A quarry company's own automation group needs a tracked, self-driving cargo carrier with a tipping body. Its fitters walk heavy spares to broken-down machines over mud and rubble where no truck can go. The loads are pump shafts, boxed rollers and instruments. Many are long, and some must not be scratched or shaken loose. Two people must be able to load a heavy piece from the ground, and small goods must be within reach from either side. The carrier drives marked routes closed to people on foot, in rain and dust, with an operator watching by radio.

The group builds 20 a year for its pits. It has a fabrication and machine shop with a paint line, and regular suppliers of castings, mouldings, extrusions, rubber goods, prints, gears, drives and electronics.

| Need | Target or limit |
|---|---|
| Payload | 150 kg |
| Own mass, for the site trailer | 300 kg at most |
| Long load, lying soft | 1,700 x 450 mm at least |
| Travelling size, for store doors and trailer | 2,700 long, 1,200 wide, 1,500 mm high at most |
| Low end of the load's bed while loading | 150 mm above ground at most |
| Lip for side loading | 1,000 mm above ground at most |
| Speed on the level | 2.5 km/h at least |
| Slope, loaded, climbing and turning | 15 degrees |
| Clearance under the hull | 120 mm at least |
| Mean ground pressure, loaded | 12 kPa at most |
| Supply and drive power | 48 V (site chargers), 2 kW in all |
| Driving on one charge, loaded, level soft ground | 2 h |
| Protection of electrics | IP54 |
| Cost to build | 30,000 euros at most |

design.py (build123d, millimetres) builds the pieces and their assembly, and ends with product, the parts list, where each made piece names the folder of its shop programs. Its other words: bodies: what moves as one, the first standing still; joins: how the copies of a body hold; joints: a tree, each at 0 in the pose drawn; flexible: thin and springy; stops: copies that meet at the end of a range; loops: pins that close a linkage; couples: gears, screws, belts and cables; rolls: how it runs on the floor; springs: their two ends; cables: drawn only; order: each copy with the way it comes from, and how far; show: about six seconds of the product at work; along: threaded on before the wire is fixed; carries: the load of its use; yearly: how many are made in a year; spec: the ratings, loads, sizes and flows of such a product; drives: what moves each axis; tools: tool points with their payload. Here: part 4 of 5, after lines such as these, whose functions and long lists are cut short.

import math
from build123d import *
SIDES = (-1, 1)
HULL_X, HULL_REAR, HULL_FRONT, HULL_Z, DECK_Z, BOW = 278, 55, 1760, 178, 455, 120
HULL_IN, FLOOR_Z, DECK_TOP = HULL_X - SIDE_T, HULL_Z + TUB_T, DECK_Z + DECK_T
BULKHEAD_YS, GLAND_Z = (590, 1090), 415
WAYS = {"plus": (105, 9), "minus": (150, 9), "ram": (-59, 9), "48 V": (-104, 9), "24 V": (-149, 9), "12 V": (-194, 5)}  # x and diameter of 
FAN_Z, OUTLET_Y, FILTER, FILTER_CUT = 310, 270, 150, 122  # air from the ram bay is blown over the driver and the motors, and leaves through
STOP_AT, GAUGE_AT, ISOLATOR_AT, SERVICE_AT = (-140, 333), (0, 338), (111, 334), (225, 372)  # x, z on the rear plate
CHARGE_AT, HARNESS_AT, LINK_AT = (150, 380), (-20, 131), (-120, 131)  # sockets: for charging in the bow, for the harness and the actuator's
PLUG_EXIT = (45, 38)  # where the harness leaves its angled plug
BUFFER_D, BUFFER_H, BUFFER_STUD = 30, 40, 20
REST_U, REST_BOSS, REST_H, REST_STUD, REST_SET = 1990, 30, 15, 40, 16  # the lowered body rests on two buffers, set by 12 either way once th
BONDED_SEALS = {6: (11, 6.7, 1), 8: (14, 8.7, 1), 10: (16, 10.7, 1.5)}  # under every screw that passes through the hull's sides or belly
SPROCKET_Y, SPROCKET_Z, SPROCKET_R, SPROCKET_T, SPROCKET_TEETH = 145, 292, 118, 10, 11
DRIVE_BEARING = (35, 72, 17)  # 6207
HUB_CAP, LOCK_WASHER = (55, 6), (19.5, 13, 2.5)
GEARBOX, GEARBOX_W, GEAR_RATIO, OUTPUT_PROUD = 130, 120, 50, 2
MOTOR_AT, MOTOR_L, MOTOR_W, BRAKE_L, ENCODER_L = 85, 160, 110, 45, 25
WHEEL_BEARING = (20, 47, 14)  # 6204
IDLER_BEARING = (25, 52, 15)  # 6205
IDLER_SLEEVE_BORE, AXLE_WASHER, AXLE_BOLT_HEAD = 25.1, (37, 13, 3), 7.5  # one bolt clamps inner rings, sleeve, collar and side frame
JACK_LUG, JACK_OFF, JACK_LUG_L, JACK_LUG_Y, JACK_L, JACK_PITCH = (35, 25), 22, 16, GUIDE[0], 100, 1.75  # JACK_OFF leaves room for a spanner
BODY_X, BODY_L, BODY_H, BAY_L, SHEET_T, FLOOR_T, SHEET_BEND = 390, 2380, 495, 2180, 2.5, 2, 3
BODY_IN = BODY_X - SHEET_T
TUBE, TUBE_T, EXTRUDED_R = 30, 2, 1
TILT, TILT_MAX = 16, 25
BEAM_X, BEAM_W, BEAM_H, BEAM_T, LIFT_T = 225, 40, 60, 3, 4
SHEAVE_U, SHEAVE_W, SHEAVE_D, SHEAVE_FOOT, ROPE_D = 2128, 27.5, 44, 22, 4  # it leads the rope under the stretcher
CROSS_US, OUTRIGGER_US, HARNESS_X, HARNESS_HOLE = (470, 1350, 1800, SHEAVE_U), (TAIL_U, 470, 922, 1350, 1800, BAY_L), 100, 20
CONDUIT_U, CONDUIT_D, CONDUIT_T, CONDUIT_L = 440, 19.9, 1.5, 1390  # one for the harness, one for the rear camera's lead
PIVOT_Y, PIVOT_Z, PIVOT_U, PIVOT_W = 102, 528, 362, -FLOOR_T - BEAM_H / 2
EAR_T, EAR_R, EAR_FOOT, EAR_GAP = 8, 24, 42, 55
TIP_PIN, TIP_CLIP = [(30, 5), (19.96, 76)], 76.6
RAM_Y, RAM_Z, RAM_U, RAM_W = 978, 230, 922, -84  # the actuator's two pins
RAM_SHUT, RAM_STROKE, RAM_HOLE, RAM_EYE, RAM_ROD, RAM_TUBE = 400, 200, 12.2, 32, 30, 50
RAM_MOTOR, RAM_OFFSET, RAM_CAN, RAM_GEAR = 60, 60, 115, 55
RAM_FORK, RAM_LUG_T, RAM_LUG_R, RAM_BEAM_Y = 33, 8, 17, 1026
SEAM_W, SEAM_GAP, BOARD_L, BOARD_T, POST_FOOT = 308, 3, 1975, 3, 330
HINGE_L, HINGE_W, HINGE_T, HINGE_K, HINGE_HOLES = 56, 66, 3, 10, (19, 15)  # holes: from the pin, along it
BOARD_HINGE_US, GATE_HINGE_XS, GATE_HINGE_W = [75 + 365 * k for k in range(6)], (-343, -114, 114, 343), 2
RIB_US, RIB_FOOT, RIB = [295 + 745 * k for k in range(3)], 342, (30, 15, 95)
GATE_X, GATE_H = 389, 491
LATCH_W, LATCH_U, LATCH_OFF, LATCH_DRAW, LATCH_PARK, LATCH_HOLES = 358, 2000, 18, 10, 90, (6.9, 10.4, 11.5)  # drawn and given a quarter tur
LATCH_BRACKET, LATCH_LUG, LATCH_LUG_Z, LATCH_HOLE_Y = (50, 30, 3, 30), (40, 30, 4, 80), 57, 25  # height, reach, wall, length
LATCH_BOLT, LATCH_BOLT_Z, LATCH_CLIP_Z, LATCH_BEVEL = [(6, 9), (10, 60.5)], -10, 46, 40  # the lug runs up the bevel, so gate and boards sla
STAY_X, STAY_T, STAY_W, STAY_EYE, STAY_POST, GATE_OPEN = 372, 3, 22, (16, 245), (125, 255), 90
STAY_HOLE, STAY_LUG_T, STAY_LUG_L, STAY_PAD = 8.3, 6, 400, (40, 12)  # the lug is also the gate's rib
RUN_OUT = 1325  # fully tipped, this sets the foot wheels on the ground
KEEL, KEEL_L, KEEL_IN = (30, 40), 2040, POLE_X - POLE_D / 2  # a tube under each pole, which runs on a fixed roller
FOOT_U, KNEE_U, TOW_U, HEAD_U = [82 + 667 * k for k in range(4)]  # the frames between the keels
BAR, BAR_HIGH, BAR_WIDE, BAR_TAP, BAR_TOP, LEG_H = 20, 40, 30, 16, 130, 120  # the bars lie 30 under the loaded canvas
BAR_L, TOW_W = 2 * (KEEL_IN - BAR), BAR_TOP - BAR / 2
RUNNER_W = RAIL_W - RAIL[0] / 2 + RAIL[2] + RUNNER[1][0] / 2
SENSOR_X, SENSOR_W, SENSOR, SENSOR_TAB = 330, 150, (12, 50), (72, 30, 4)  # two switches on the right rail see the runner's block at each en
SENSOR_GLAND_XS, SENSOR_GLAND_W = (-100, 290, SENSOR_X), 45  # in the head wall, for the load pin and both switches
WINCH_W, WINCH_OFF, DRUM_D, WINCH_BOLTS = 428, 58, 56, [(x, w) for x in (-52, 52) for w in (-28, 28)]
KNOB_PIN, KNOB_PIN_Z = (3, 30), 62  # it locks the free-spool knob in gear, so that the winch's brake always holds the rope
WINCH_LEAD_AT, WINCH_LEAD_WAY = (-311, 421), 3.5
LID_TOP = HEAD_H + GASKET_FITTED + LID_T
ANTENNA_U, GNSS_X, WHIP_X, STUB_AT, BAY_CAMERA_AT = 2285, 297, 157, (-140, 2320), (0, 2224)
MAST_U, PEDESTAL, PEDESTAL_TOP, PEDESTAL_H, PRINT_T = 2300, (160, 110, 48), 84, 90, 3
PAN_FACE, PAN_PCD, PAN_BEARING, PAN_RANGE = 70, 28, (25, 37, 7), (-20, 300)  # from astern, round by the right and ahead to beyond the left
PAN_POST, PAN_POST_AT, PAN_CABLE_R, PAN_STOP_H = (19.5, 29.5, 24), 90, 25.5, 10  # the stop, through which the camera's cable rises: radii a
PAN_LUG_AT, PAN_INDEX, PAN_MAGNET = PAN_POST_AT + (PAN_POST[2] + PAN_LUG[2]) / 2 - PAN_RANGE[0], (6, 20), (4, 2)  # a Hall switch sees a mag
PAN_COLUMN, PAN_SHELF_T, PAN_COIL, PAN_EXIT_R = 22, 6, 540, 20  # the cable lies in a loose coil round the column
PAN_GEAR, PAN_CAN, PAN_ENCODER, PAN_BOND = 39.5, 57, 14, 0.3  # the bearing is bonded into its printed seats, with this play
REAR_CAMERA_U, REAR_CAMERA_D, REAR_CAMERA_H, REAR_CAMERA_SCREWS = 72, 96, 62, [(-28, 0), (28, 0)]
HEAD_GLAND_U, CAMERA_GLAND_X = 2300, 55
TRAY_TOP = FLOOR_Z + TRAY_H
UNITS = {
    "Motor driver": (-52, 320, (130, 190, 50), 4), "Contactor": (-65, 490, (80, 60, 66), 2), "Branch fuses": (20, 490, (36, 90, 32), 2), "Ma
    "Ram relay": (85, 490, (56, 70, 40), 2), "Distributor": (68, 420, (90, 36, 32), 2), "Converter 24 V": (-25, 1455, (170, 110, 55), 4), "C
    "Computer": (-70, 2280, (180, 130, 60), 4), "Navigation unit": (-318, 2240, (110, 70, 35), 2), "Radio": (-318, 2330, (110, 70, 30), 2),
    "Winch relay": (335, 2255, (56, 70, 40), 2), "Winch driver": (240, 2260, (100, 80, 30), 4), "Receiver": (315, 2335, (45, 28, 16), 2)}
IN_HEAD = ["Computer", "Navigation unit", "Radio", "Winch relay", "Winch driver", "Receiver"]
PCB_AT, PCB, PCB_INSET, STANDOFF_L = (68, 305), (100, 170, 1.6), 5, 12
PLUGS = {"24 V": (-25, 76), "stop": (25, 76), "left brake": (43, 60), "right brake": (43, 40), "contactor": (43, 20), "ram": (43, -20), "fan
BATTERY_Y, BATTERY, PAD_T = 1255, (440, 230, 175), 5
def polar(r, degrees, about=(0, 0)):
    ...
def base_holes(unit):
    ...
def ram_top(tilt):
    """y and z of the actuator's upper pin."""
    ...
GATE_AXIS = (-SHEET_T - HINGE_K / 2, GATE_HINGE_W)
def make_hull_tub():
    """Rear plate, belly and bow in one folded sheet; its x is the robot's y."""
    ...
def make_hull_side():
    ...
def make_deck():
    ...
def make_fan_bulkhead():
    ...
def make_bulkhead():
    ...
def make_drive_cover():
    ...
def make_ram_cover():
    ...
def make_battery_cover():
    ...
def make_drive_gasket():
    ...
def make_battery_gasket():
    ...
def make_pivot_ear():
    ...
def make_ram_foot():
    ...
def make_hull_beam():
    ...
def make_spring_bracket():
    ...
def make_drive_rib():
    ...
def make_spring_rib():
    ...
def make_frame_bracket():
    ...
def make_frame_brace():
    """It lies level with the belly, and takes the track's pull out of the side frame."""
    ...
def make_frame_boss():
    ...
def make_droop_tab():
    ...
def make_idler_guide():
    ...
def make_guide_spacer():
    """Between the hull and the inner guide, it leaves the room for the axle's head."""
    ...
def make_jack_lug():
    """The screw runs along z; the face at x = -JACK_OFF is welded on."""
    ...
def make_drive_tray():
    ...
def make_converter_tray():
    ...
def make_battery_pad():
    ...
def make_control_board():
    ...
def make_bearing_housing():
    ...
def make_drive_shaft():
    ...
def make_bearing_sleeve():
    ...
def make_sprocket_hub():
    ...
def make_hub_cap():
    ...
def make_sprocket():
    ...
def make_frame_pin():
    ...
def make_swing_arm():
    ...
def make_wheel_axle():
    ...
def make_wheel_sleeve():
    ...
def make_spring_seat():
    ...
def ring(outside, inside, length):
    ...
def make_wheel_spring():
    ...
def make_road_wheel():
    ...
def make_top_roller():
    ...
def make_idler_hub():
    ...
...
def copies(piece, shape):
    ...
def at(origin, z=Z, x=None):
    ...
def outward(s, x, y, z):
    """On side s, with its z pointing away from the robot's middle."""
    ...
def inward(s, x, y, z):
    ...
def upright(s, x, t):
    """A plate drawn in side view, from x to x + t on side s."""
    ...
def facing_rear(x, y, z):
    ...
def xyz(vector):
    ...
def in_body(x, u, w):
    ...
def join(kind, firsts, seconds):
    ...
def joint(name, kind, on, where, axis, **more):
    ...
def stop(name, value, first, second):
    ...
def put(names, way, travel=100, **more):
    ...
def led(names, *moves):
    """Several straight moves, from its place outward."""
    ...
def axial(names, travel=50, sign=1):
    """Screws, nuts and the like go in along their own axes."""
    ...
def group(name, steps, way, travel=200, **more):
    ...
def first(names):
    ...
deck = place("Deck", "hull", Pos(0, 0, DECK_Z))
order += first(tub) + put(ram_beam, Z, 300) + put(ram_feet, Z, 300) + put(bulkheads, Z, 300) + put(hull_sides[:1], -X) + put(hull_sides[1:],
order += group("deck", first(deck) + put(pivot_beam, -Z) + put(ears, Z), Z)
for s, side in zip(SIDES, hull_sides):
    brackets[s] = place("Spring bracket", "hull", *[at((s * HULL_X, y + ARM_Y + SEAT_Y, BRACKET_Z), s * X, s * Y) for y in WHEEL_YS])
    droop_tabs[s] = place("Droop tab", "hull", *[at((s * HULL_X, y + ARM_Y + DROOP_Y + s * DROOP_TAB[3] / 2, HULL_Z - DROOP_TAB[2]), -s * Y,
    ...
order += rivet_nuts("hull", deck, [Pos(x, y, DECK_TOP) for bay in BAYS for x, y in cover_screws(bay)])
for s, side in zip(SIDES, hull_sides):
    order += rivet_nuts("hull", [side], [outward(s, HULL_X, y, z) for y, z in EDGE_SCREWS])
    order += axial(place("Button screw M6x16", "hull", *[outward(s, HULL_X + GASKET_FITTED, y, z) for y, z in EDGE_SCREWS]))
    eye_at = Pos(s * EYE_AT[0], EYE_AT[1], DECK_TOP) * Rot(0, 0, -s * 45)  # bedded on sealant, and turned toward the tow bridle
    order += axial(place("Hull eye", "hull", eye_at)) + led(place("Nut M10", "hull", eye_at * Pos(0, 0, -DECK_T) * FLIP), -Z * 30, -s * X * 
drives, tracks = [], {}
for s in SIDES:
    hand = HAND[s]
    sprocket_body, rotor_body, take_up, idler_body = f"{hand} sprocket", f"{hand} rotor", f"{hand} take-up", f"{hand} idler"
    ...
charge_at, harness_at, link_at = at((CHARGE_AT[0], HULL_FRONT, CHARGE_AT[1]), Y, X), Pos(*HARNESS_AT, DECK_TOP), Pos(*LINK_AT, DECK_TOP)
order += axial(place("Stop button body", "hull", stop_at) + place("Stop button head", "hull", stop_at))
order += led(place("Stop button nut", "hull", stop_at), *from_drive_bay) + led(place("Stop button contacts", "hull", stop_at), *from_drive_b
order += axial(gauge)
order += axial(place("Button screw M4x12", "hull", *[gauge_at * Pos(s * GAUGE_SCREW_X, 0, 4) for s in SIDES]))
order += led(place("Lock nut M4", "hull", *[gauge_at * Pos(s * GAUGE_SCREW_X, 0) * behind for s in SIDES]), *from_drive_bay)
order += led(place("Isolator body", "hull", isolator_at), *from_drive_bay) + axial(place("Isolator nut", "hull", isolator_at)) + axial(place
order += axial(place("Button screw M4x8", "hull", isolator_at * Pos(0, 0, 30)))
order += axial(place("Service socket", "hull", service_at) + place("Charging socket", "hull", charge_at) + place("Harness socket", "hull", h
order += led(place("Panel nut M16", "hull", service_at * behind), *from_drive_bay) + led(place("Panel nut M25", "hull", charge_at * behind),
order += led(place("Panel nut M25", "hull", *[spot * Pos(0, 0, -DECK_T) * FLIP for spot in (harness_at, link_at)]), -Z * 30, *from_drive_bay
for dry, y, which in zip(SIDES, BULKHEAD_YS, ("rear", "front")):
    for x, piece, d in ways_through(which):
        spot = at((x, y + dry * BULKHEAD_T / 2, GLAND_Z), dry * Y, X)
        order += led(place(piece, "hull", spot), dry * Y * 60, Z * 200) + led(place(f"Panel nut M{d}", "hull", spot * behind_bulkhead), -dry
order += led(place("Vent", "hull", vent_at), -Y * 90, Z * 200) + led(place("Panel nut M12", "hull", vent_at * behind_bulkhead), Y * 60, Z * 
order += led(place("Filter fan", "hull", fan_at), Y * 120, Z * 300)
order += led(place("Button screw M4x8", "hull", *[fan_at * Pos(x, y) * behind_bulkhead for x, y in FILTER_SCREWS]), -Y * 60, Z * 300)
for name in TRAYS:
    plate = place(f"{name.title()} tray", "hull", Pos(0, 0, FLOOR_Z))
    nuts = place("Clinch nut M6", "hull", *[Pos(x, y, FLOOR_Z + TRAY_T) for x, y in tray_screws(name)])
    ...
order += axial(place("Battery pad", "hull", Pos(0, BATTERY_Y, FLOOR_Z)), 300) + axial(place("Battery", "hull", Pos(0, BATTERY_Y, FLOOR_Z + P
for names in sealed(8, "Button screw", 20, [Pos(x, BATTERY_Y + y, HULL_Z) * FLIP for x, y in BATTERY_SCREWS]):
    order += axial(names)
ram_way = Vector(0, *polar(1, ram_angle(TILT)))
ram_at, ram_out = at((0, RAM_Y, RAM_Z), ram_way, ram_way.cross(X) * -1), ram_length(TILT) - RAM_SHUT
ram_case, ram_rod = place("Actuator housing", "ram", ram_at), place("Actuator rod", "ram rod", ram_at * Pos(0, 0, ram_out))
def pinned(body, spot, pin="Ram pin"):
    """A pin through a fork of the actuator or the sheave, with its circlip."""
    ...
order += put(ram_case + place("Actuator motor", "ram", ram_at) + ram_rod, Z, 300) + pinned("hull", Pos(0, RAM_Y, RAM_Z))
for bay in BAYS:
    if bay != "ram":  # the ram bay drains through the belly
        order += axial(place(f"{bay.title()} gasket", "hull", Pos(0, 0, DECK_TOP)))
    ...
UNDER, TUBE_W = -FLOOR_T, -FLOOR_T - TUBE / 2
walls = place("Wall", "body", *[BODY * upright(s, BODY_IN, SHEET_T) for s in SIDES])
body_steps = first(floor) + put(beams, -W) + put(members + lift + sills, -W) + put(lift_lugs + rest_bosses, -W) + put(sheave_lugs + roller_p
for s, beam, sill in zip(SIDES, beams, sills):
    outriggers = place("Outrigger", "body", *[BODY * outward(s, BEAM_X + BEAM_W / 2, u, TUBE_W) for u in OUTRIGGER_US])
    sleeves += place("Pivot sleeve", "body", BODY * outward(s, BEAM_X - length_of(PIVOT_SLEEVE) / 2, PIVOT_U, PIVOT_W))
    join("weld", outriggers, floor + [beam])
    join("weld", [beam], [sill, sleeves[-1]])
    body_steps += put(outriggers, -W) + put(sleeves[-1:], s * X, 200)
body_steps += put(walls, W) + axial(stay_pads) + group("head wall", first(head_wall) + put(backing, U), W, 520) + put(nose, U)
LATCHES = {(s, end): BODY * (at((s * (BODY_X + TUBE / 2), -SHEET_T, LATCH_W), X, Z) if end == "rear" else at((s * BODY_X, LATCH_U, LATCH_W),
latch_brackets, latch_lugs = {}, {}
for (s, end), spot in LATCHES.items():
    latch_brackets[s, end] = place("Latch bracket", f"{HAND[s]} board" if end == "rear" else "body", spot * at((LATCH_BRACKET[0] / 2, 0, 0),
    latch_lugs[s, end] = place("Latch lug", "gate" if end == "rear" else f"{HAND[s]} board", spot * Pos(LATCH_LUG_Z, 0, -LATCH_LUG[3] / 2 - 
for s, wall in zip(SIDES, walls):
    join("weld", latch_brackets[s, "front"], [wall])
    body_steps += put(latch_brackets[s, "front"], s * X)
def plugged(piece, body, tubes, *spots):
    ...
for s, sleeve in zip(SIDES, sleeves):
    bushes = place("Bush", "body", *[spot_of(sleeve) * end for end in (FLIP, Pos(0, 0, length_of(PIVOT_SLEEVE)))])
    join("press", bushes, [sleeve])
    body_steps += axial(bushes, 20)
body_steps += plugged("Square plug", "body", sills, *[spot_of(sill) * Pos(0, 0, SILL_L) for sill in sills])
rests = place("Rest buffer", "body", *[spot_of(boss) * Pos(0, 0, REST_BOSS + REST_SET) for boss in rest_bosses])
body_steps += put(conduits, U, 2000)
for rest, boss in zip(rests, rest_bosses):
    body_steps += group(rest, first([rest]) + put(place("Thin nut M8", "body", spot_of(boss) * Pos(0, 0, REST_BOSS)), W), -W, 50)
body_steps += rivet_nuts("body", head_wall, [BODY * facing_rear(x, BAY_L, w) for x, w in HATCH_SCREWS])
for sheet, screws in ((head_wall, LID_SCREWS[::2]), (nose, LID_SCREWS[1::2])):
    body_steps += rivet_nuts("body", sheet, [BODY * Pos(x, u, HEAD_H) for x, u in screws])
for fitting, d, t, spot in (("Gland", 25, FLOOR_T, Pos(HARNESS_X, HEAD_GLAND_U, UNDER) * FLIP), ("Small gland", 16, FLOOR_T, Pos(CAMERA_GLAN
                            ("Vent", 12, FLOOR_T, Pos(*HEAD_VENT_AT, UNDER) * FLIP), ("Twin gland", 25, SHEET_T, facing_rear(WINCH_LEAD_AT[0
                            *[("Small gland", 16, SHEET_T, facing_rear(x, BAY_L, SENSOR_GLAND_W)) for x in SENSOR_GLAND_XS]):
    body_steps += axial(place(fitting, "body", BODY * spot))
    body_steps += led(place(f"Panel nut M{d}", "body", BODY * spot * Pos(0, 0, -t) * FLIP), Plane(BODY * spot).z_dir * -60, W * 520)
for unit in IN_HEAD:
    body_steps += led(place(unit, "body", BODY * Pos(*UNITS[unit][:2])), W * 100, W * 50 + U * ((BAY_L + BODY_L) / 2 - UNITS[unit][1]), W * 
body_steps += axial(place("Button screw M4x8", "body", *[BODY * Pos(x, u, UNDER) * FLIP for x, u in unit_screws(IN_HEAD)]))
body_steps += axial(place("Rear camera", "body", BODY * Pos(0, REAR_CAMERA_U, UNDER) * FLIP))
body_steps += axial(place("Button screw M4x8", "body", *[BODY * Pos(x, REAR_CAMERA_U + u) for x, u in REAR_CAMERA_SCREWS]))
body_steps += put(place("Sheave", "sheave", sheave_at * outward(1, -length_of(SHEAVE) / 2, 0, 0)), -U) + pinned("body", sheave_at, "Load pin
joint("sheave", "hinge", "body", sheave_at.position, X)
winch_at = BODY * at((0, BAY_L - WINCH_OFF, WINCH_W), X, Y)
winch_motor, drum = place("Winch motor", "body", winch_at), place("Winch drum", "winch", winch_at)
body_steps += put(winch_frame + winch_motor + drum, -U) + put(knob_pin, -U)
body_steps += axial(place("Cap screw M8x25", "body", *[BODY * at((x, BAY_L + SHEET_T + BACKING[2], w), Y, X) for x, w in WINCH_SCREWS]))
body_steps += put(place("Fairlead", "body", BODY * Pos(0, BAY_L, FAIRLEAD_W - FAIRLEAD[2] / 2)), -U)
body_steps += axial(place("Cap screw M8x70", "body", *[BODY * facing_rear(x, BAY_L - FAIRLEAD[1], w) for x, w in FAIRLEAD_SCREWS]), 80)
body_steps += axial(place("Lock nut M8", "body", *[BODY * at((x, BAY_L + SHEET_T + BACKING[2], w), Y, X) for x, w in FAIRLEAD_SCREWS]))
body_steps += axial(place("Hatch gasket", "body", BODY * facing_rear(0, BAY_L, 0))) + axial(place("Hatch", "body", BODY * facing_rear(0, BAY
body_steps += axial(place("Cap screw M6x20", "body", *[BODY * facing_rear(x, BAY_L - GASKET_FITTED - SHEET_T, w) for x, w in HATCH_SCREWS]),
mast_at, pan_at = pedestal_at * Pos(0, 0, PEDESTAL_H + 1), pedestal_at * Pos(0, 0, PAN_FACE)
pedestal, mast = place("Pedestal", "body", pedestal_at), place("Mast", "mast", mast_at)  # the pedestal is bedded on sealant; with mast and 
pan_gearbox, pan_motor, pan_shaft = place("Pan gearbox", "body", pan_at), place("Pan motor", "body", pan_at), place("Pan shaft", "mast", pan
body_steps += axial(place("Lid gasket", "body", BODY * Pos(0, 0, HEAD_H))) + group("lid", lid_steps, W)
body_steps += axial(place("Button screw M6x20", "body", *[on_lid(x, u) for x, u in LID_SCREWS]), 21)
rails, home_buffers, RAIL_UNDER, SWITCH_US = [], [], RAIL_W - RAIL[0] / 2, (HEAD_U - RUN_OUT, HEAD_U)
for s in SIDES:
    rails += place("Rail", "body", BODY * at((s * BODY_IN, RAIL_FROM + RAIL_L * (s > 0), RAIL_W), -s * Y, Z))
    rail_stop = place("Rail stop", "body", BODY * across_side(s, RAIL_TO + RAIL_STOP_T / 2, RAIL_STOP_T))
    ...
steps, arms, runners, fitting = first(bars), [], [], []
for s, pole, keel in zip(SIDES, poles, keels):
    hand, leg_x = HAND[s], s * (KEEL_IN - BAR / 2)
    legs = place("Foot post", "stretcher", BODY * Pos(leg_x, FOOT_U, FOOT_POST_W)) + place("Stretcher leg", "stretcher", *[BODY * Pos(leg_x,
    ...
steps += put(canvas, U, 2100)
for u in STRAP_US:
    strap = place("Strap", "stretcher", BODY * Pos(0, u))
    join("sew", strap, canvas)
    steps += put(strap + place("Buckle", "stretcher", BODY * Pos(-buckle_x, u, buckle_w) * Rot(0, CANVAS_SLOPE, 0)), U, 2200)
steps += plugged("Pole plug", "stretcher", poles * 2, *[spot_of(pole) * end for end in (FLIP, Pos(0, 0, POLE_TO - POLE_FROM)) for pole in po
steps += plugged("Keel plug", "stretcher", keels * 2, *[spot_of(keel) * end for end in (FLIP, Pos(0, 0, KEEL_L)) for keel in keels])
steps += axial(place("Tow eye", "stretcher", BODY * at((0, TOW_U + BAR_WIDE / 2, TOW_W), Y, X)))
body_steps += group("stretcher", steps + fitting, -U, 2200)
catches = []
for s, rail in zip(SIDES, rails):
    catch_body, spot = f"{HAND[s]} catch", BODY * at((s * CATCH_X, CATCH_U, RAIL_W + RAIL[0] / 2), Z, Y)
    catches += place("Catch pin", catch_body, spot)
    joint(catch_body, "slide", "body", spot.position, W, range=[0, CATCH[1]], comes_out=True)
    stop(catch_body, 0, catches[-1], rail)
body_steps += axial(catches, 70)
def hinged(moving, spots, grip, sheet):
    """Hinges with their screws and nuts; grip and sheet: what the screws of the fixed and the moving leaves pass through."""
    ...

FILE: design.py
for k, s in enumerate(SIDES):
    board_body, corner = f"{HAND[s]} board", (s * (BODY_X + TUBE / 2), TUBE / 2 - SHEET_T, BODY_H - TUBE / 2)
    board = place("Side board", board_body, BODY * upright(s, BODY_X - BOARD_T, BOARD_T))
    rim, post = place("Rim tube", board_body, BODY * at(corner, Y, Z)), place("Board post", board_body, BODY * at(corner, -Z, -Y))
    ribs = place("Board rib", board_body, *[BODY * at((s * (BODY_X + RIB[1] / 2), u, RIB_FOOT), Z, Y) for u in RIB_US])
    join("weld", board, rim + post + ribs + latch_lugs[s, "front"])
    join("weld", post, rim + latch_brackets[s, "rear"])
    steps = first(board) + put(rim + ribs + latch_lugs[s, "front"], s * X) + put(post, s * X) + put(latch_brackets[s, "rear"], -U)
    body_steps += group(board_body, steps + plugged("Square plug", board_body, rim, spot_of(rim[0]) * Pos(0, 0, RIM_L)), W, 300)
    body_steps += hinged(board_body, [BODY * at((s * BODY_X, u, SEAM_W), s * X, Z) for u in BOARD_HINGE_US], SHEET_T, BOARD_T)
    joint(board_body, "hinge", "body", in_body(s * (BODY_X + HINGE_K / 2), BOARD_L / 2, SEAM_W), s * U, range=[0, 90],
          after={f"{HAND[s]} {end} bolt.slide": LATCH_DRAW for end in ("rear", "front")}, holds_by=[f"Latch bolt-{2 * k + 2}", latch_lugs[s, "front"][0]])
    stop(board_body, 0, latch_lugs[s, "front"][0], walls[k])
    stop(board_body, 90, board[0], f"Rest block-{3 * k + 1}")
gate = place("Gate", "gate", BODY * facing_rear(0, 0, 0))
gate_rail = place("Gate rail", "gate", BODY * at((-GATE_RAIL_L / 2, -SHEET_T - TUBE / 2, GATE_H - TUBE / 2), X, Y))
stay_lugs = place("Stay lug", "gate", *[BODY * upright(s, STAY_X - 0.5 - STAY_LUG_T, STAY_LUG_T) * Pos(*STAY_EYE) for s in SIDES])
gate_lugs = latch_lugs[-1, "rear"] + latch_lugs[1, "rear"]
join("weld", gate, gate_rail + stay_lugs + gate_lugs)
steps = first(gate) + put(gate_rail + gate_lugs, -U) + put(stay_lugs, U) + plugged("Square plug", "gate", gate_rail * 2, *[spot_of(gate_rail[0]) * end for end in (FLIP, Pos(0, 0, GATE_RAIL_L))])
GATE_FREE = {"tip": 0, **{f"{HAND[s]} rear bolt.slide": LATCH_DRAW for s in SIDES}}
joint("gate", "hinge", "body", in_body(0, *GATE_AXIS), X, range=[0, GATE_OPEN], after=GATE_FREE, holds_by=["Latch bolt-1", gate_lugs[0]])
stop("gate", 0, gate[0], walls[0])
stay_way, wall_steps = Vector(0, STAY_POST[0] - STAY_EYE[0], STAY_POST[1] - STAY_EYE[1]).normalized(), []
for s in SIDES:
    stay_body, eye_x = f"{HAND[s]} stay", STAY_X + STAY_T + 0.5
    stay = place("Stay", stay_body, BODY * at((STAY_X if s > 0 else -STAY_X - STAY_T, *STAY_EYE), X, stay_way))
    eye_pin, wall_pin = place("Stay screw", "gate", BODY * inward(s, eye_x, *STAY_EYE)), place("Stay screw", "body", BODY * inward(s, BODY_IN - STAY_PAD[1], *STAY_POST))
    steps += put(stay, s * X) + axial(eye_pin) + axial(place("Lock nut M6", "gate", BODY * outward(s, eye_x, *STAY_EYE)))
    wall_steps += led(wall_pin, -s * X * 40, W * 300)
    joint(stay_body, "hinge", "gate", in_body(s * STAY_X, *STAY_EYE), X)
    loops.append({"between": [stay_body, "body"], "at": xyz(in_body(s * STAY_X, *STAY_POST)), "axis": xyz(X), "type": "slot", "along": xyz(U * stay_way.Y + W * stay_way.Z)})
    stop("gate", GATE_OPEN, stay[0], wall_pin[0])
body_steps += group("gate", steps, -U, 600) + hinged("gate", [BODY * at((x, -SHEET_T, GATE_HINGE_W), -Y, Z) for x in GATE_HINGE_XS], TUBE_T, SHEET_T) + wall_steps
for (s, end), spot in LATCHES.items():
    bolt_body, carrier, spot = f"{HAND[s]} {end} bolt", f"{HAND[s]} board" if end == "rear" else "body", spot * at((0, LATCH_OFF, 0), X, -Y)
    bolt, spring = place("Latch bolt", bolt_body, spot * Pos(0, 0, LATCH_BOLT_Z)), place("Latch spring", carrier, spot * Pos(0, 0, LATCH_BRACKET[2]))
    clip, knob = place("Latch clip", bolt_body, spot * Pos(0, 0, LATCH_CLIP_Z)), place("Latch knob", bolt_body, spot * Pos(0, 0, LATCH_BOLT_Z + LATCH_BOLT[0][1]) * FLIP)
    clear = -Plane(spot).x_dir
    body_steps += put(spring, clear, 30) + put(bolt, W, 120) + put(clip, clear, 30) + put(knob, -W, 20)
    joint(bolt_body, "turn-slide", carrier, spot.position, -W, range={"slide": [0, LATCH_DRAW], "turn": [0, LATCH_PARK]}, after={f"{bolt_body}.slide": LATCH_DRAW})
    stop(f"{bolt_body}.slide", 0, clip[0], latch_brackets[s, end][0])
    stop(f"{bolt_body}.slide", LATCH_DRAW, bolt[0], latch_brackets[s, end][0])
    springs.append({"copy": spring[0], "from": [carrier, xyz(spot_of(spring[0]).position)], "to": [bolt_body, xyz(spot_of(clip[0]).position)]})

# ---- The body goes onto the hull; its harness is plugged in while it hangs over the deck
order += axial(place("Harness plug", "hull", harness_at))
order += group("body", body_steps, Z, 300) + pinned("body", BODY * Pos(0, RAM_U, RAM_W))
for s in SIDES:
    spot = inward(s, BEAM_X + EAR_GAP / 2 + EAR_T + TIP_PIN[0][1], PIVOT_Y, PIVOT_Z)
    order += axial(place("Tip pin", "hull", spot), 90, -1) + axial(place("Circlip 20", "hull", spot * Pos(0, 0, TIP_CLIP)), 20)
joints.insert(0, {"name": "tip", "type": "hinge", "on": "hull", "moves": "body", "at": [0, PIVOT_Y, PIVOT_Z], "axis": xyz(X), "range": [-TILT, TILT_MAX - TILT]})
joint("ram", "hinge", "hull", (0, RAM_Y, RAM_Z), X)
joint("ram rod", "slide", "ram", (0, RAM_Y, RAM_Z), ram_way, range=[round(-ram_out, 1), round(RAM_STROKE - ram_out, 1)])
loops.append({"between": ["ram rod", "body"], "at": [0, *ram_top(TILT)], "axis": xyz(X)})
stop("tip", -TILT, rests[0], deck[0])
ROPE_OFF, ROPE_END = (SHEAVE_U, SHEAVE_W - SHEAVE_D / 2), (TOW_U + BAR_WIDE / 2 + 33, TOW_W)
PAY_OUT = round((math.dist(ROPE_OFF, (ROPE_END[0] - RUN_OUT, TOW_W)) - math.dist(ROPE_OFF, ROPE_END)) / math.radians(DRUM_D / 2))
joint("winch", "hinge", "body", winch_at.position, X, range=[-PAY_OUT, 0], after={**GATE_FREE, "gate": GATE_OPEN})
joint("stretcher", "slide", "body", in_body(0, TOW_U, RUNNER_W), U, range=[-RUN_OUT, 0], after={**GATE_FREE, "gate": GATE_OPEN})
joint("mast", "hinge", "body", mast_at.position, W, range=list(PAN_RANGE))
for value in PAN_RANGE:
    stop("mast", value, mast[0], pedestal[0])
couples.append({"follows": "stretcher", "drive": "winch", "ratio": RUN_OUT / PAY_OUT, "drum": drum[0], "cable": True})  # the rope draws it in; its weight runs it out of the tipped body
stop("stretcher", -RUN_OUT, runners[-1], catches[-1])
stop("stretcher", 0, arms[-1], home_buffers[-1])
drives += [
    {"joint": "tip", "by": ram_case + ram_rod, "rated": 3000, "peak": 3000, "speed": 0.6, "brake": True},
    {"joint": "winch", "by": winch_motor + drum, "rated": 36, "peak": 56, "speed": 100, "brake": True},  # 150 kg need 0.75 kN; the load pin stops it at 1.3 kN, and its 10 A give 2 kN at most
    {"joint": "mast", "by": pan_gearbox + pan_shaft, "rated": 3, "peak": 6, "speed": 360}]
joints.sort(key=lambda j: (j["on"] != "hull", j["on"] != "body"))


# ======== Cables

def cable(d, finish, *corners):
    """Straight runs between corners, with bends of 3.5 diameters. A corner is a point on the hull, or (body, point)."""
    corners = [(c[0], Vector(c[1])) if isinstance(c[0], str) else ("hull", Vector(c)) for c in corners]
    legs = [b[1] - a[1] for a, b in zip(corners, corners[1:])]
    through = [[corners[0][0], xyz(corners[0][1]), xyz(legs[0].normalized())]]
    for k, ((body, corner), before, after) in enumerate(zip(corners[1:], legs, legs[1:])):
        reach = min(3.5 * d * math.tan(math.radians(before.get_angle(after) / 2)), before.length * (0.48 if k else 0.9), after.length * (0.48 if k < len(legs) - 2 else 0.9))
        through += [[body, xyz(corner + way * reach * leg.normalized()), xyz(leg.normalized())] for way, leg in ((-1, before), (1, after))]
    return {"d": d, "finish": finish, "through": through + [[corners[-1][0], xyz(corners[-1][1]), xyz(legs[-1].normalized())]]}


def on_body(*points, body="body"):
    return [(body, in_body(*point)) for point in points]


def terminal(unit, across, rise):
    """A point on a unit's terminal strip, and the point at the height rise above it where its cable turns."""
    x, y, (_, width, height), _ = UNITS[unit]
    ends = [(x + across, y + width / 2 - 9, z) for z in (height + (0 if unit in IN_HEAD else TRAY_TOP), rise)]
    return on_body(*ends) if unit in IN_HEAD else ends


def board_plug(name, rise):
    return [(PCB_AT[0] + PLUGS[name][0], PCB_AT[1] + PLUGS[name][1], z) for z in (pcb_at.position.Z + PCB[2], rise)]


def to_head_box(x, gland_x, rise):
    """Through the conduit under the floor, and up through a gland of the head box."""
    return on_body((x, CONDUIT_U - 55, TUBE_W), (x, CONDUIT_U + CONDUIT_L + 50, TUBE_W), (gland_x, 2100, -85), (gland_x, HEAD_GLAND_U, -85), (gland_x, HEAD_GLAND_U, rise))


def to_lid(unit, across, rise, x, u, drop=14):
    return terminal(unit, across, rise) + on_body((x, u, rise + 20), (x, u, LID_TOP - drop))


def way_at(name, *ys):
    """Points on the line of a cable's glands in the bulkheads."""
    return [(WAYS[name][0], y, GLAND_Z) for y in ys]


def to_winch_driver(x, across, rise):
    """Through a gland in the head wall."""
    return on_body((x, BAY_L - 55, SENSOR_GLAND_W), (x, BAY_L + 28, SENSOR_GLAND_W), (x, BAY_L + 28, rise)) + terminal("Winch driver", across, rise)[::-1]


def on_mast(x, y, z):
    return (x, MAST_U + y, LID_TOP + PEDESTAL_H + 1 + z)


RED, BLACK, GREY, ORANGE = "red PVC", "black rubber", "grey PVC", "orange PVC"
BATTERY_TOP, ISOLATOR_BACK, MOTOR_X, MOTOR_Y = FLOOR_Z + PAD_T + BATTERY[2] + 16, HULL_REAR + 48, HULL_IN - GEARBOX_W / 2, SPROCKET_Y + MOTOR_AT + MOTOR_L
SOCKET_Z, COIL = DECK_TOP - 22, [on_mast(*polar(PAN_CABLE_R, PAN_POST_AT + angle), 22 + 44 * angle / PAN_COIL) for angle in range(0, PAN_COIL, 45)]
# Supply rails:
#   48 V, 50 Ah battery, 100 A fuse -> isolator -> contactor (100 A) -> driver (2 x 50 A) on 16 mm2; behind the isolator, branch fuses feed the converters (30 A, 4 mm2) and the gauge (1 A)
#   24 V, 30 A converter -> distributor -> ram relay (actuator, 7.5 A), control board (logic, coils, brakes and fan, 4 A), and through the harness winch relay -> winch driver,
#         which ramps and limits the winch to 10 A and the pan motor to 2.5 A: 24 A with everything running. The actuator (20 A at its start) never starts while the winch runs.
#   12 V, 10 A converter -> distributor -> through the harness computer, navigation unit, radio and cameras
#   5 V: from the computer's USB port to the receiver, from the navigation unit to its antennas, from the winch driver to the pan encoder, the index switch and the load pin
# Track motors: phases, Hall sensors and encoders on the driver's two channels, commanded over CAN. Brakes and fan: 24 V outputs of the board, which also switches the contactor and both relays.
# Winch driver, on CAN: the stretcher's two end switches end its travel, the load pin stops it on an overload or a slack rope, and the index switch homes the mast.
# The stop button's closed contacts feed every output of the board: pressed, it drops the contactor, both brakes and both relays, and with the winch relay the winch and the pan motor.
# The actuator's lead is looped through the link socket's cap. With the cap off, any 24 V battery raises the body there, and so opens the way to the fuses and the battery.
cables = [
    cable(9, RED, (90, BATTERY_Y - 80, BATTERY_TOP), (90, BATTERY_Y - 80, GLAND_Z), *terminal("Main fuse", -7, GLAND_Z)[::-1]),
    cable(9, RED, *terminal("Main fuse", 7, GLAND_Z), *way_at("plus", 1150, 530), (100, 240, GLAND_Z), (100, 190, 335), (100, ISOLATOR_BACK, 335)),
    cable(9, RED, (120, ISOLATOR_BACK, 326), (120, 205, 326), (-40, 205, 322), *terminal("Contactor", 25, 322)[::-1]),
    cable(9, RED, *terminal("Contactor", -23, 315), *terminal("Motor driver", -36, 315)[::-1]),
    cable(9, BLACK, (130, BATTERY_Y - 80, BATTERY_TOP), (130, BATTERY_Y - 80, GLAND_Z), *way_at("minus", 1135, 406), *terminal("Motor driver", -20, GLAND_Z - 15)[::-1]),
    cable(5, RED, *terminal("Contactor", 32, 300), *terminal("Branch fuses", -10, 300)[::-1]),
    cable(5, BLACK, *terminal("Motor driver", -11, 310), *terminal("Branch fuses", -4, 310)[::-1]),
    cable(9, ORANGE, *terminal("Branch fuses", 4, 370), *way_at("48 V", 480), *terminal("Converter 24 V", -79, GLAND_Z)[::-1]),
    cable(6, ORANGE, *terminal("Converter 24 V", -55, 295), *terminal("Converter 12 V", -20, 295)[::-1]),

    cable(9, GREY, *terminal("Converter 24 V", -15, GLAND_Z + 12), *way_at("24 V", 1400, 470), *terminal("Distributor", -34, 385)[::-1]),
    cable(5, GREY, *terminal("Converter 12 V", 10, 425), *way_at("12 V", 1440, 460), *terminal("Distributor", -24, 365)[::-1]),
    cable(5, GREY, *terminal("Distributor", -14, 280), *board_plug("24 V", 280)[::-1]),
    cable(6, GREY, *terminal("Distributor", 0, 290), *terminal("Ram relay", -16, 290)[::-1]),
    cable(9, BLACK, *terminal("Ram relay", 0, 350), (LINK_AT[0] + 5, 250, 385), (LINK_AT[0] + 5, LINK_AT[1], 385), (LINK_AT[0] + 5, LINK_AT[1], SOCKET_Z)),
    cable(9, BLACK, (LINK_AT[0] - 5, LINK_AT[1], SOCKET_Z), (LINK_AT[0] - 5, LINK_AT[1], 398), (LINK_AT[0] - 5, 250, 398), *way_at("ram", 400, 660), (-94, 1020, 340),
          *[("ram", (ram_at * Pos(-RAM_OFFSET * 0.9, 0, z)).position) for z in (-30, RAM_LOW - 11)]),
    cable(8, ORANGE, (CHARGE_AT[0], HULL_FRONT - 22, CHARGE_AT[1]), (CHARGE_AT[0], 1640, CHARGE_AT[1]), (150, 1480, 420), (150, BATTERY_Y + 80, 420), (150, BATTERY_Y + 80, BATTERY_TOP)),
    *[cable(11, ORANGE, *terminal("Motor driver", a, 365), (s * 105, MOTOR_Y - 30, 375), (s * 105, MOTOR_Y - 30, SPROCKET_Z), (s * (MOTOR_X - MOTOR_W / 2 - 6), MOTOR_Y - 30, SPROCKET_Z)) for s, a in ((-1, 30), (1, 44))],
    *[cable(6, GREY, *terminal("Motor driver", a, SPROCKET_Z), (s * 120, MOTOR_Y + BRAKE_L + 12, SPROCKET_Z), (s * (MOTOR_X - 29), MOTOR_Y + BRAKE_L + 12, SPROCKET_Z)) for s, a in ((-1, -2), (1, 12))],
    *[cable(4, GREY, *board_plug(f"{HAND[s]} brake", 282), (s * 135, MOTOR_Y + 30, SPROCKET_Z), (s * (MOTOR_X - 47), MOTOR_Y + 30, SPROCKET_Z)) for s in SIDES],
    cable(4, GREY, (STOP_AT[0], HULL_REAR + 28, STOP_AT[1]), (STOP_AT[0], 160, STOP_AT[1]), *board_plug("stop", 300)[::-1]),
    cable(4, GREY, (GAUGE_AT[0], HULL_REAR + 20, GAUGE_AT[1]), (GAUGE_AT[0], 130, GAUGE_AT[1]), *terminal("Branch fuses", 11, GAUGE_AT[1])[::-1]),
    cable(5, GREY, (SERVICE_AT[0], HULL_REAR + 15, SERVICE_AT[1]), (SERVICE_AT[0], 190, SERVICE_AT[1] + 10), *board_plug("service", 385)[::-1]),
    cable(4, GREY, *board_plug("driver", 285), *terminal("Motor driver", 55, 285)[::-1]),
    cable(4, GREY, *board_plug("contactor", 305), *terminal("Contactor", 0, 305)[::-1]),
    cable(4, GREY, *board_plug("ram", 290), *terminal("Ram relay", 12, 290)[::-1]),
    cable(4, GREY, *board_plug("fan", 320), (90, 500, 320), (90, BULKHEAD_YS[0] - 20, FAN_Z), (FILTER_CUT / 2 - 1, BULKHEAD_YS[0] - 20, FAN_Z)),
    cable(6, GREY, *board_plug("harness", 300), *terminal("Distributor", 36, 300)[::-1]),
    # The harness: 24 V, 12 V, CAN and the winch relay's coil, to the socket in the deck; and from its plug, past the tipping axis and along the floor
    cable(11, BLACK, *terminal("Distributor", 20, 385), (*HARNESS_AT, 385), (*HARNESS_AT, SOCKET_Z)),
    cable(11, BLACK, *[(HARNESS_AT[0] + PLUG_EXIT[0] + x, HARNESS_AT[1], DECK_TOP + PLUG_EXIT[1]) for x in (0, 35)], *to_head_box(HARNESS_X, HARNESS_X, 125), *terminal("Winch relay", -16, 125)[::-1]),
    cable(5, BLACK, *on_body((0, REAR_CAMERA_U + REAR_CAMERA_D / 2, TUBE_W), (0, 200, TUBE_W)), *to_head_box(-HARNESS_X, CAMERA_GLAND_X, 105), *terminal("Computer", 50, 105)[::-1]),
    cable(8, GREY, *terminal("Winch relay", 0, 100), *terminal("Winch driver", 40, 100)[::-1]),
    cable(5, GREY, *on_body(*[(x, SHEAVE_U, SHEAVE_W) for x in (-RAM_FORK / 2 - RAM_LUG_T - 12, -60)], (SENSOR_GLAND_XS[0], BAY_L - 90, SENSOR_GLAND_W)), *to_winch_driver(SENSOR_GLAND_XS[0], -40, 140)),
    *[cable(5, GREY, *on_body(*[(SENSOR_X, u, w) for w in (SENSOR_W - SENSOR[1], SENSOR_GLAND_W)]), *to_winch_driver(x, a, 75)) for u, x, a in zip(SWITCH_US, SENSOR_GLAND_XS[1:], (20, 30))],
    *[cable(5, finish, *terminal("Winch driver", 3 * k, 180), *on_body((WINCH_LEAD_AT[0] + k, 2260, WINCH_LEAD_AT[1] - 30), (WINCH_LEAD_AT[0] + k, 2215, WINCH_LEAD_AT[1]), (WINCH_LEAD_AT[0] + k, 2125, WINCH_LEAD_AT[1]),
                                                                             (-250, BAY_L - WINCH_OFF + 4 * k, WINCH_W + 44), (-196, BAY_L - WINCH_OFF + 4 * k, WINCH_W + 44))) for k, finish in ((-WINCH_LEAD_WAY, RED), (WINCH_LEAD_WAY, BLACK))],
    cable(6, GREY, *terminal("Winch relay", 16, 150), *terminal("Computer", 75, 150)[::-1]),
    *[cable(5, GREY, *terminal("Computer", a, rise), *terminal(unit, b, rise)[::-1]) for unit, a, b, rise in (("Navigation unit", -75, 40, 95), ("Radio", -60, 40, 85), ("Receiver", 60, -8, 175))],
    *[cable(4, BLACK, *to_lid("Navigation unit", s * 15, 300, s * GNSS_X, ANTENNA_U, 18)) for s in SIDES],
    *[cable(4, BLACK, *to_lid("Radio", s * 15, 330, s * WHIP_X, ANTENNA_U)) for s in SIDES],
    cable(4, BLACK, *to_lid("Receiver", 8, 360, *STUB_AT)),
    cable(4, BLACK, *to_lid("Computer", -20, 250, *BAY_CAMERA_AT)),
    cable(5, GREY, *to_lid("Winch driver", -20, 390, 0, MAST_U, PAN_GEAR + PAN_CAN + PAN_ENCODER - PAN_FACE)),
    cable(3, GREY, *to_lid("Winch driver", -30, 370, PAN_INDEX_AT[0], MAST_U + PAN_INDEX_AT[1], PAN_INDEX[1] - PEDESTAL_H)),
    cable(4, BLACK, *terminal("Computer", 35, 380), *on_body(on_mast(*PAN_CABLE_AT, -170), *COIL[:len(COIL) // 2]),
          *on_body(*COIL[len(COIL) // 2:], *[on_mast(*PAN_EXIT_AT, z) for z in (66, MAST_SHELF + 1)], body="mast")),
    # Winch rope, and the pull cords of the front bolts
    {"d": ROPE_D, "finish": "zinc steel", "through": [
        ["winch", xyz(in_body(0, BAY_L - WINCH_OFF + DRUM_D / 2, WINCH_W)), xyz(-W)],
        *[["body", xyz(in_body(0, *polar(SHEAVE_D / 2, angle, (SHEAVE_U, SHEAVE_W)))), xyz(U * math.sin(math.radians(angle)) - W * math.cos(math.radians(angle)))] for angle in (0, -50, -100)],
        ["stretcher", xyz(in_body(0, *ROPE_END)), xyz((in_body(0, *ROPE_END) - in_body(0, *ROPE_OFF)).normalized())]]},
    *[cable(7, BLACK, *on_body(*[(s * (BODY_X + LATCH_OFF + x), LATCH_U, LATCH_W + w) for x, w in ((0, -22), (10, -50), (10, -95), (0, -140))], body=f"{HAND[s]} front bolt")) for s in SIDES],
]


if __name__ == "__main__":
    assembly = Compound(children=[
        *copies("Hull tub", make_hull_tub()),  # Hull tub
        *copies("Hull side", make_hull_side()),  # Hull side
        *copies("Deck", make_deck()),  # Deck
        *copies("Bulkhead", make_bulkhead()),  # Bulkhead
        *copies("Fan bulkhead", make_fan_bulkhead()),  # Fan bulkhead
        *copies("Hull beam", make_hull_beam()),  # Hull beam
        *copies("Ram foot", make_ram_foot()),  # Ram foot
        *copies("Pivot ear", make_pivot_ear()),  # Pivot ear
        *copies("Spring bracket", make_spring_bracket()),  # Spring bracket
        *copies("Spring rib", make_spring_rib()),  # Spring rib
        *copies("Drive rib", make_drive_rib()),  # Drive rib
        *copies("Frame bracket", make_frame_bracket()),  # Frame bracket
        *copies("Frame brace", make_frame_brace()),  # Frame brace
        *copies("Frame boss", make_frame_boss()),  # Frame boss
        *copies("Droop tab", make_droop_tab()),  # Droop tab
        *copies("Idler guide", make_idler_guide()),  # Idler guide
        *copies("Guide spacer", make_guide_spacer()),  # Guide spacer
        *copies("Jack lug", make_jack_lug()),  # Jack lug
        *copies("Drive cover", make_drive_cover()),  # Drive cover
        *copies("Ram cover", make_ram_cover()),  # Ram cover
        *copies("Battery cover", make_battery_cover()),  # Battery cover
        *copies("Drive gasket", make_drive_gasket()),  # Drive gasket
        *copies("Battery gasket", make_battery_gasket()),  # Battery gasket
        *copies("Battery pad", make_battery_pad()),  # Battery pad
        *copies("Drive tray", make_drive_tray()),  # Drive tray
        *copies("Converter tray", make_converter_tray()),  # Converter tray
        *copies("Control board", make_control_board()),  # Control board
        *copies("Bearing housing", make_bearing_housing()),  # Bearing housing
        *copies("Drive shaft", make_drive_shaft()),  # Drive shaft
        *copies("Bearing sleeve", make_bearing_sleeve()),  # Bearing sleeve
        *copies("Sprocket hub", make_sprocket_hub()),  # Sprocket hub
        *copies("Hub cap", make_hub_cap()),  # Hub cap
        *copies("Sprocket", make_sprocket()),  # Sprocket
        *copies("Frame pin", make_frame_pin()),  # Frame pin
        *copies("Swing arm", make_swing_arm()),  # Swing arm
        *copies("Wheel axle", make_wheel_axle()),  # Wheel axle
        *copies("Wheel sleeve", make_wheel_sleeve()),  # Wheel sleeve
        *copies("Spring seat", make_spring_seat()),  # Spring seat
        *copies("Wheel spring", make_wheel_spring()),  # Wheel spring
        *copies("Road wheel", make_road_wheel()),  # Road wheel
        *copies("Top roller", make_top_roller()),  # Top roller
        *copies("Idler hub", make_idler_hub()),  # Idler hub
        *copies("Idler disc", make_idler_disc()),  # Idler disc
        *copies("Idler rim", make_idler_rim()),  # Idler rim
        *copies("Idler axle", make_idler_axle()),  # Idler axle
        *copies("Idler sleeve", make_idler_sleeve()),  # Idler sleeve
        *copies("Idler collar", make_idler_collar()),  # Idler collar
        *copies("Side frame", make_side_frame()),  # Side frame
        *copies("Plate spacer", make_plate_spacer()),  # Plate spacer
        *copies("Side plate", make_side_plate()),  # Side plate
        *copies("Floor", make_floor()),  # Floor
        *copies("Wall", make_wall()),  # Wall
        *copies("Beam", make_beam()),  # Beam
        *copies("Cross member", make_cross_member()),  # Cross member
        *copies("Lift member", make_lift_member()),  # Lift member
        *copies("Conduit", make_conduit()),  # Conduit
        *copies("Outrigger", make_outrigger()),  # Outrigger
        *copies("Sill", make_sill()),  # Sill
        *copies("Pivot sleeve", make_pivot_sleeve()),  # Pivot sleeve
        *copies("Lift lug", make_lift_lug()),  # Lift lug
        *copies("Rest boss", make_rest_boss()),  # Rest boss
        *copies("Roller post", make_roller_post()),  # Roller post
        *copies("Sheave lug", make_sheave_lug()),  # Sheave lug
        *copies("Sheave", make_sheave()),  # Sheave
        *copies("Tip pin", make_tip_pin()),  # Tip pin
        *copies("Ram pin", make_ram_pin()),  # Ram pin
        *copies("Head wall", make_head_wall()),  # Head wall
        *copies("Nose", make_nose()),  # Nose
        *copies("Winch backing", make_winch_backing()),  # Winch backing
        *copies("Hatch", make_hatch()),  # Hatch
        *copies("Lid", make_lid()),  # Lid
        *copies("Hatch gasket", make_hatch_gasket()),  # Hatch gasket
        *copies("Lid gasket", make_lid_gasket()),  # Lid gasket
        *copies("Fairlead", make_fairlead()),  # Fairlead
        *copies("Pedestal", make_pedestal()),  # Pedestal
        *copies("Mast", make_mast()),  # Mast
        *copies("Side board", make_side_board()),  # Side board
        *copies("Rim tube", make_rim_tube()),  # Rim tube
        *copies("Board post", make_board_post()),  # Board post
        *copies("Board rib", make_board_rib()),  # Board rib
        *copies("Handle", make_handle()),  # Handle
        *copies("Handle plate", make_handle_plate()),  # Handle plate
        *copies("Rest block", make_rest_block()),  # Rest block
        *copies("Gate", make_gate()),  # Gate
        *copies("Gate rail", make_gate_rail()),  # Gate rail
        *copies("Stay lug", make_stay_lug()),  # Stay lug
        *copies("Stay pad", make_stay_pad()),  # Stay pad
        *copies("Stay", make_stay()),  # Stay
        *copies("Latch bracket", make_latch_bracket()),  # Latch bracket
        *copies("Latch lug", make_latch_lug()),  # Latch lug
        *copies("Latch bolt", make_latch_bolt()),  # Latch bolt
        *copies("Latch spring", make_latch_spring()),  # Latch spring
        *copies("Rail", make_rail()),  # Rail
        *copies("Rail stop", make_rail_stop()),  # Rail stop
        *copies("Sensor tab", make_sensor_tab()),  # Sensor tab
        *copies("Cross bar", make_cross_bar()),  # Cross bar
        *copies("Tow bar", make_tow_bar()),  # Tow bar
        *copies("Foot post", make_foot_post()),  # Foot post
        *copies("Runner arm", make_runner_arm()),  # Runner arm
        *copies("Runner block", make_runner_block()),  # Runner block
        *copies("Stretcher leg", make_stretcher_leg()),  # Stretcher leg
        *copies("Keel", make_keel()),  # Keel
        *copies("Pole", make_pole()),  # Pole
        *copies("Runner", make_runner()),  # Runner
        *copies("Tail roller", make_tail_roller()),  # Tail roller
        *copies("Foot wheel", make_foot_wheel()),  # Foot wheel
        *copies("Canvas", make_canvas()),  # Canvas
        *copies("Track", make_track()),  # Track
        *copies("Gearbox case", make_gearbox_case()),  # Gearbox case
        *copies("Gearbox output", make_gearbox_output()),  # Gearbox output
        *copies("Motor stator", make_motor_stator()),  # Motor stator
        *copies("Motor rotor", make_motor_rotor()),  # Motor rotor
        *copies("Motor brake", make_motor_brake()),  # Motor brake
        *copies("Motor encoder", make_motor_encoder()),  # Motor encoder
        *copies("Actuator housing", make_actuator_housing()),  # Actuator housing
        *copies("Actuator motor", make_actuator_motor()),  # Actuator motor
        *copies("Actuator rod", make_actuator_rod()),  # Actuator rod
        *copies("Winch frame", make_winch_frame()),  # Winch frame
        *copies("Winch motor", make_winch_motor()),  # Winch motor
        *copies("Winch drum", make_winch_drum()),  # Winch drum
        *copies("Fixed leaf", make_fixed_leaf()),  # Fixed leaf
        *copies("Moving leaf", make_moving_leaf()),  # Moving leaf
        *copies("Motor driver", make_unit("Motor driver")),  # Motor driver
        *copies("Contactor", make_unit("Contactor")),  # Contactor
        *copies("Main fuse", make_unit("Main fuse")),  # Main fuse
        *copies("Branch fuses", make_unit("Branch fuses")),  # Branch fuses
        *copies("Ram relay", make_unit("Ram relay")),  # Ram relay
        *copies("Distributor", make_unit("Distributor")),  # Distributor
        *copies("Converter 24 V", make_unit("Converter 24 V")),  # Converter 24 V
        *copies("Converter 12 V", make_unit("Converter 12 V")),  # Converter 12 V
        *copies("Computer", make_unit("Computer")),  # Computer
        *copies("Navigation unit", make_unit("Navigation unit")),  # Navigation unit
        *copies("Radio", make_unit("Radio")),  # Radio
        *copies("Winch relay", make_unit("Winch relay")),  # Winch relay
        *copies("Winch driver", make_unit("Winch driver")),  # Winch driver
        *copies("Receiver", make_unit("Receiver")),  # Receiver
        *copies("Battery", make_battery()),  # Battery
        *copies("Stop button body", make_stop_body()),  # Stop button body
        *copies("Stop button head", make_stop_head()),  # Stop button head
        *copies("Stop button nut", make_stop_nut()),  # Stop button nut
        *copies("Stop button contacts", make_stop_contacts()),  # Stop button contacts
        *copies("Isolator body", make_isolator_body()),  # Isolator body
        *copies("Isolator nut", nut(22, 30, 5)),  # Isolator nut
        *copies("Isolator knob", make_isolator_knob()),  # Isolator knob
        *copies("Gauge case", make_gauge_case()),  # Gauge case
        *copies("Gauge screen", make_gauge_screen()),  # Gauge screen
        *copies("Service socket", make_service_socket()),  # Service socket
        *copies("Charging socket", make_charging_socket()),  # Charging socket
        *copies("Link socket", make_charging_socket()),  # Link socket
        *copies("Harness socket", make_harness_socket()),  # Harness socket
        *copies("Harness plug", make_harness_plug()),  # Harness plug
        *copies("Gland", gland(25, 30, 30, 11)),  # Gland
        *copies("Cable gland", gland(20, 24, 27, 9)),  # Cable gland
        *copies("Twin gland", gland(25, 30, 30, 5, (-WINCH_LEAD_WAY, WINCH_LEAD_WAY))),  # Twin gland
        *copies("Small gland", gland(16, 19, 23, 5)),  # Small gland
        *copies("Vent", make_vent()),  # Vent
        *copies("Filter fan", make_filter_fan()),  # Filter fan
        *copies("Outlet hood", make_outlet_hood()),  # Outlet hood
        *copies("Load pin", make_load_pin()),  # Load pin
        *copies("End switch", make_end_switch()),  # End switch
        *copies("Index switch", make_index_switch()),  # Index switch
        *copies("Index magnet", lathe_shape([(PAN_MAGNET[0], 0), PAN_MAGNET])),  # Index magnet
        *copies("Strap", make_strap()),  # Strap
        *copies("Buckle", make_buckle()),  # Buckle
        *copies("Panel nut M12", nut(12, 17, 4)),  # Panel nut M12
        *copies("Panel nut M16", nut(16, 19, 3)),  # Panel nut M16
        *copies("Panel nut M20", nut(20, 26, 5)),  # Panel nut M20
        *copies("Panel nut M25", nut(25, 32, 5)),  # Panel nut M25
        *copies("Antenna nut", nut(15.875, 23.8, 9.5)),  # Antenna nut
        *copies("GNSS antenna", make_gnss_antenna()),  # GNSS antenna
        *copies("Whip aerial", make_whip()),  # Whip aerial
        *copies("Stub aerial", make_stub_aerial()),  # Stub aerial
        *copies("Bay camera post", make_bay_camera_post()),  # Bay camera post
        *copies("Bay camera", make_bay_camera()),  # Bay camera
        *copies("Mast camera", make_mast_camera()),  # Mast camera
        *copies("Rear camera", make_rear_camera()),  # Rear camera
        *copies("Pan gearbox", make_pan_gearbox()),  # Pan gearbox
        *copies("Pan motor", make_pan_motor()),  # Pan motor
        *copies("Pan shaft", make_pan_shaft()),  # Pan shaft
        *copies("Buffer", rubber_buffer(BUFFER_H, BUFFER_STUD)),  # Buffer
        *copies("Rest buffer", rubber_buffer(REST_H, REST_STUD)),  # Rest buffer
        *copies("Bush", make_bush()),  # Bush
        *copies("Shaft seal", make_shaft_seal()),  # Shaft seal
        *copies("O-ring", make_o_ring()),  # O-ring
        *copies("Drive bearing inner ring", inner_ring(*DRIVE_BEARING)),  # Drive bearing inner ring
        *copies("Drive bearing outer ring", outer_ring(*DRIVE_BEARING)),  # Drive bearing outer ring
        *copies("Wheel bearing inner ring", inner_ring(*WHEEL_BEARING)),  # Wheel bearing inner ring
        *copies("Wheel bearing outer ring", outer_ring(*WHEEL_BEARING)),  # Wheel bearing outer ring
        *copies("Idler bearing inner ring", inner_ring(*IDLER_BEARING)),  # Idler bearing inner ring
        *copies("Idler bearing outer ring", outer_ring(*IDLER_BEARING)),  # Idler bearing outer ring
        *copies("Pan bearing inner ring", inner_ring(*PAN_BEARING)),  # Pan bearing inner ring
        *copies("Pan bearing outer ring", outer_ring(*PAN_BEARING)),  # Pan bearing outer ring
        *copies("Key 8x7", key(8, 7)),  # Key 8x7
        *copies("Key 10x8", key(10, 8)),  # Key 10x8
        *copies("Circlip 12", circlip(12)),  # Circlip 12
        *copies("Circlip 20", circlip(20)),  # Circlip 20
        *copies("Latch clip", make_e_clip()),  # Latch clip
        *copies("Latch knob", make_ball_knob()),  # Latch knob
        *copies("Square plug", tube_plug(TUBE, TUBE)),  # Square plug
        *copies("Keel plug", tube_plug(*KEEL)),  # Keel plug
        *copies("Pole plug", make_pole_plug()),  # Pole plug
        *copies("Tow eye", eye_bolt(8)),  # Tow eye
        *copies("Hull eye", eye_bolt(10)),  # Hull eye
        *copies("Catch pin", make_catch_pin()),  # Catch pin
        *copies("Droop pin", make_droop_pin()),  # Droop pin
        *copies("Knob pin", ring(KNOB_PIN[0], 1.8, KNOB_PIN[1])),  # Knob pin
        *copies("Runner screw", shoulder_screw(10, 20)),  # Runner screw
        *copies("Stay screw", shoulder_screw(8, 10)),  # Stay screw
        *copies("Roller screw", shoulder_screw(10, 25)),  # Roller screw
        *copies("Cap screw M3x8", cap_screw(3, 8)),  # Cap screw M3x8
        *copies("Cap screw M5x12", cap_screw(5, 12)),  # Cap screw M5x12
        *copies("Cap screw M6x20", cap_screw(6, 20)),  # Cap screw M6x20
        *copies("Cap screw M8x16", cap_screw(8, 16)),  # Cap screw M8x16
        *copies("Cap screw M8x25", cap_screw(8, 25)),  # Cap screw M8x25
        *copies("Cap screw M8x70", cap_screw(8, 70)),  # Cap screw M8x70
        *copies("Cap screw M10x25", cap_screw(10, 25)),  # Cap screw M10x25
        *copies("Cap screw M10x30", cap_screw(10, 30)),  # Cap screw M10x30
        *copies("Button screw M4x8", button_screw(4, 8)),  # Button screw M4x8
        *copies("Button screw M4x10", button_screw(4, 10)),  # Button screw M4x10
        *copies("Button screw M4x12", button_screw(4, 12)),  # Button screw M4x12
        *copies("Button screw M5x16", button_screw(5, 16)),  # Button screw M5x16
        *copies("Button screw M6x10", button_screw(6, 10)),  # Button screw M6x10
        *copies("Button screw M6x16", button_screw(6, 16)),  # Button screw M6x16
        *copies("Button screw M6x20", button_screw(6, 20)),  # Button screw M6x20
        *copies("Button screw M8x20", button_screw(8, 20)),  # Button screw M8x20
        *copies("Bolt M10x20", hex_bolt(10, 20)),  # Bolt M10x20
        *copies("Bolt M12x25", hex_bolt(12, 25)),  # Bolt M12x25
        *copies("Jack screw", hex_bolt(12, JACK_L)),  # Jack screw
        *copies("Lock washer", ring(*LOCK_WASHER)),  # Lock washer
        *copies("Axle washer", ring(*AXLE_WASHER)),  # Axle washer
        *copies("Nut M10", nut(10, 16, 8.4)),  # Nut M10
        *copies("Thin nut M8", nut(8, 13, 4)),  # Thin nut M8
        *copies("Thin nut M12", nut(12, 18, 6)),  # Thin nut M12
        *copies("Lock nut M4", lock_nut(4)),  # Lock nut M4
        *copies("Lock nut M6", lock_nut(6)),  # Lock nut M6
        *copies("Lock nut M8", lock_nut(8)),  # Lock nut M8
        *copies("Rail nut", lock_nut(6)),  # Rail nut
        *copies("Rivet nut", make_rivet_nut()),  # Rivet nut
        *copies("Bonded seal M6", ring(*BONDED_SEALS[6])),  # Bonded seal M6
        *copies("Bonded seal M8", ring(*BONDED_SEALS[8])),  # Bonded seal M8
        *copies("Bonded seal M10", ring(*BONDED_SEALS[10])),  # Bonded seal M10
        *copies("Clinch nut M6", clinch_nut(6, 8.7, 11, 4)),  # Clinch nut M6
        *copies("Standoff", ring(4.2, 3, STANDOFF_L)),  # Standoff
        *copies("Insert", make_insert()),  # Insert
    ])

STEEL, S355, C45, STAINLESS = "mild steel S235", "structural steel S355", "steel C45", "stainless steel 304"
SHEET, SECTION, BAR_STOCK = "aluminium 5052-H32", "aluminium 6063-T6", "aluminium 6061-T6"
GREEN, ZINC = "#2c3b30 paint", "zinc steel"
GEAR_MOTOR = "right-angle hypoid gearbox 50:1, hollow shaft 30, with brushless motor 48 V 1 kW 3000 rpm, 24 V spring brake with hand release, and encoder"
ACTUATOR = "electric linear actuator 24 V, 10000 N, 5 mm/s, stroke 200"
WINCH = "winch with planetary gear motor 24 V 600 W, 153:1, brake, 9 kN, 6 m of 4 mm rope"
PAN_MOTOR = "planetary gear motor 36 mm, 24 V, 60 rpm, 3 N m, encoder"
BELT = "stretcher belt 50 x 1400 with adjuster and steel quick-release buckle, 7 kN"
HINGE = "bolt-on hinge 56 x 66 x 3, steel, 2 screws a leaf"
STOP = "emergency stop button 16 mm, 30 mm head, twist release, 2 NC"
ISOLATOR, CHARGE_METER, BAY_CAMERA = "battery isolator switch 60 V 125 A", "charge meter 48 V with colour display", "bullet camera 12 V 2 W on an M12 post"


def made(name, material, finish, *threads):
    return {name: {"folder": name.lower().replace(" ", "_"), "material": material, "finish": finish, **({"threads": list(threads)} if threads else {})}}


def thread(d, pitch, start, end, male=False):
    return {"male": male, "d": d, "pitch": pitch, "from": xyz(start), "to": xyz(end)}


def unit(name, material, finish, grams, *threads):
    return {"bought": name, "material": material, "finish": finish, "grams": grams, **({"threads": list(threads)} if threads else {})}


def cased(piece, name, finish, grams):
    return unit(name, "aluminium", finish, grams, *[thread(4, 0.7, (x, y, 0), (x, y, 8)) for x, y in base_holes(piece)])


AERIAL_STUD = thread(12, 1, (0, 0, -14), (0, 0, 0), True)
BOLTS_DRAWN, BOLTS_PARKED = [{f"{HAND[s]} {end} bolt.{move}": value for s, end in LATCHES} for move, value in (("slide", LATCH_DRAW), ("turn", LATCH_PARK))]

# Screws that have no lock nut or lock washer are set with thread locker, which also seals those in the head box. Circlips are sprung open to go on. The foam is soft closed-cell EPDM, 25 kPa as squeezed.
product = {
    "name": "Tracked autonomous carrier with tipping body",
    "yearly": 20,
    "pieces": {
        **made("Hull tub", S355, GREEN),
        **made("Hull side", S355, GREEN),
        **made("Deck", S355, GREEN),
        **made("Bulkhead", STEEL, GREEN),
        **made("Fan bulkhead", STEEL, GREEN),
        **made("Hull beam", STEEL, GREEN),
        **made("Ram foot", STEEL, GREEN),
        **made("Pivot ear", STEEL, GREEN),
        **made("Spring bracket", STEEL, GREEN),
        **made("Spring rib", S355, GREEN),
        **made("Drive rib", S355, GREEN),
        **made("Frame bracket", S355, GREEN),
        **made("Frame brace", S355, GREEN),
        **made("Frame boss", STEEL, GREEN),
        **made("Droop tab", STEEL, GREEN),
        **made("Idler guide", STEEL, GREEN),
        **made("Guide spacer", STEEL, GREEN),
        **made("Jack lug", STEEL, GREEN, thread(12, JACK_PITCH, (0, 0, 0), (0, 0, JACK_LUG_L))),
        **made("Drive cover", SHEET, GREEN),
        **made("Ram cover", SHEET, GREEN),
        **made("Battery cover", SHEET, GREEN),
        **made("Drive gasket", "foam", "black foam"),
        **made("Battery gasket", "foam", "black foam"),
        **made("Battery pad", "rubber EPDM", BLACK),
        **made("Drive tray", SHEET, "aluminium"),
        **made("Converter tray", SHEET, "aluminium"),
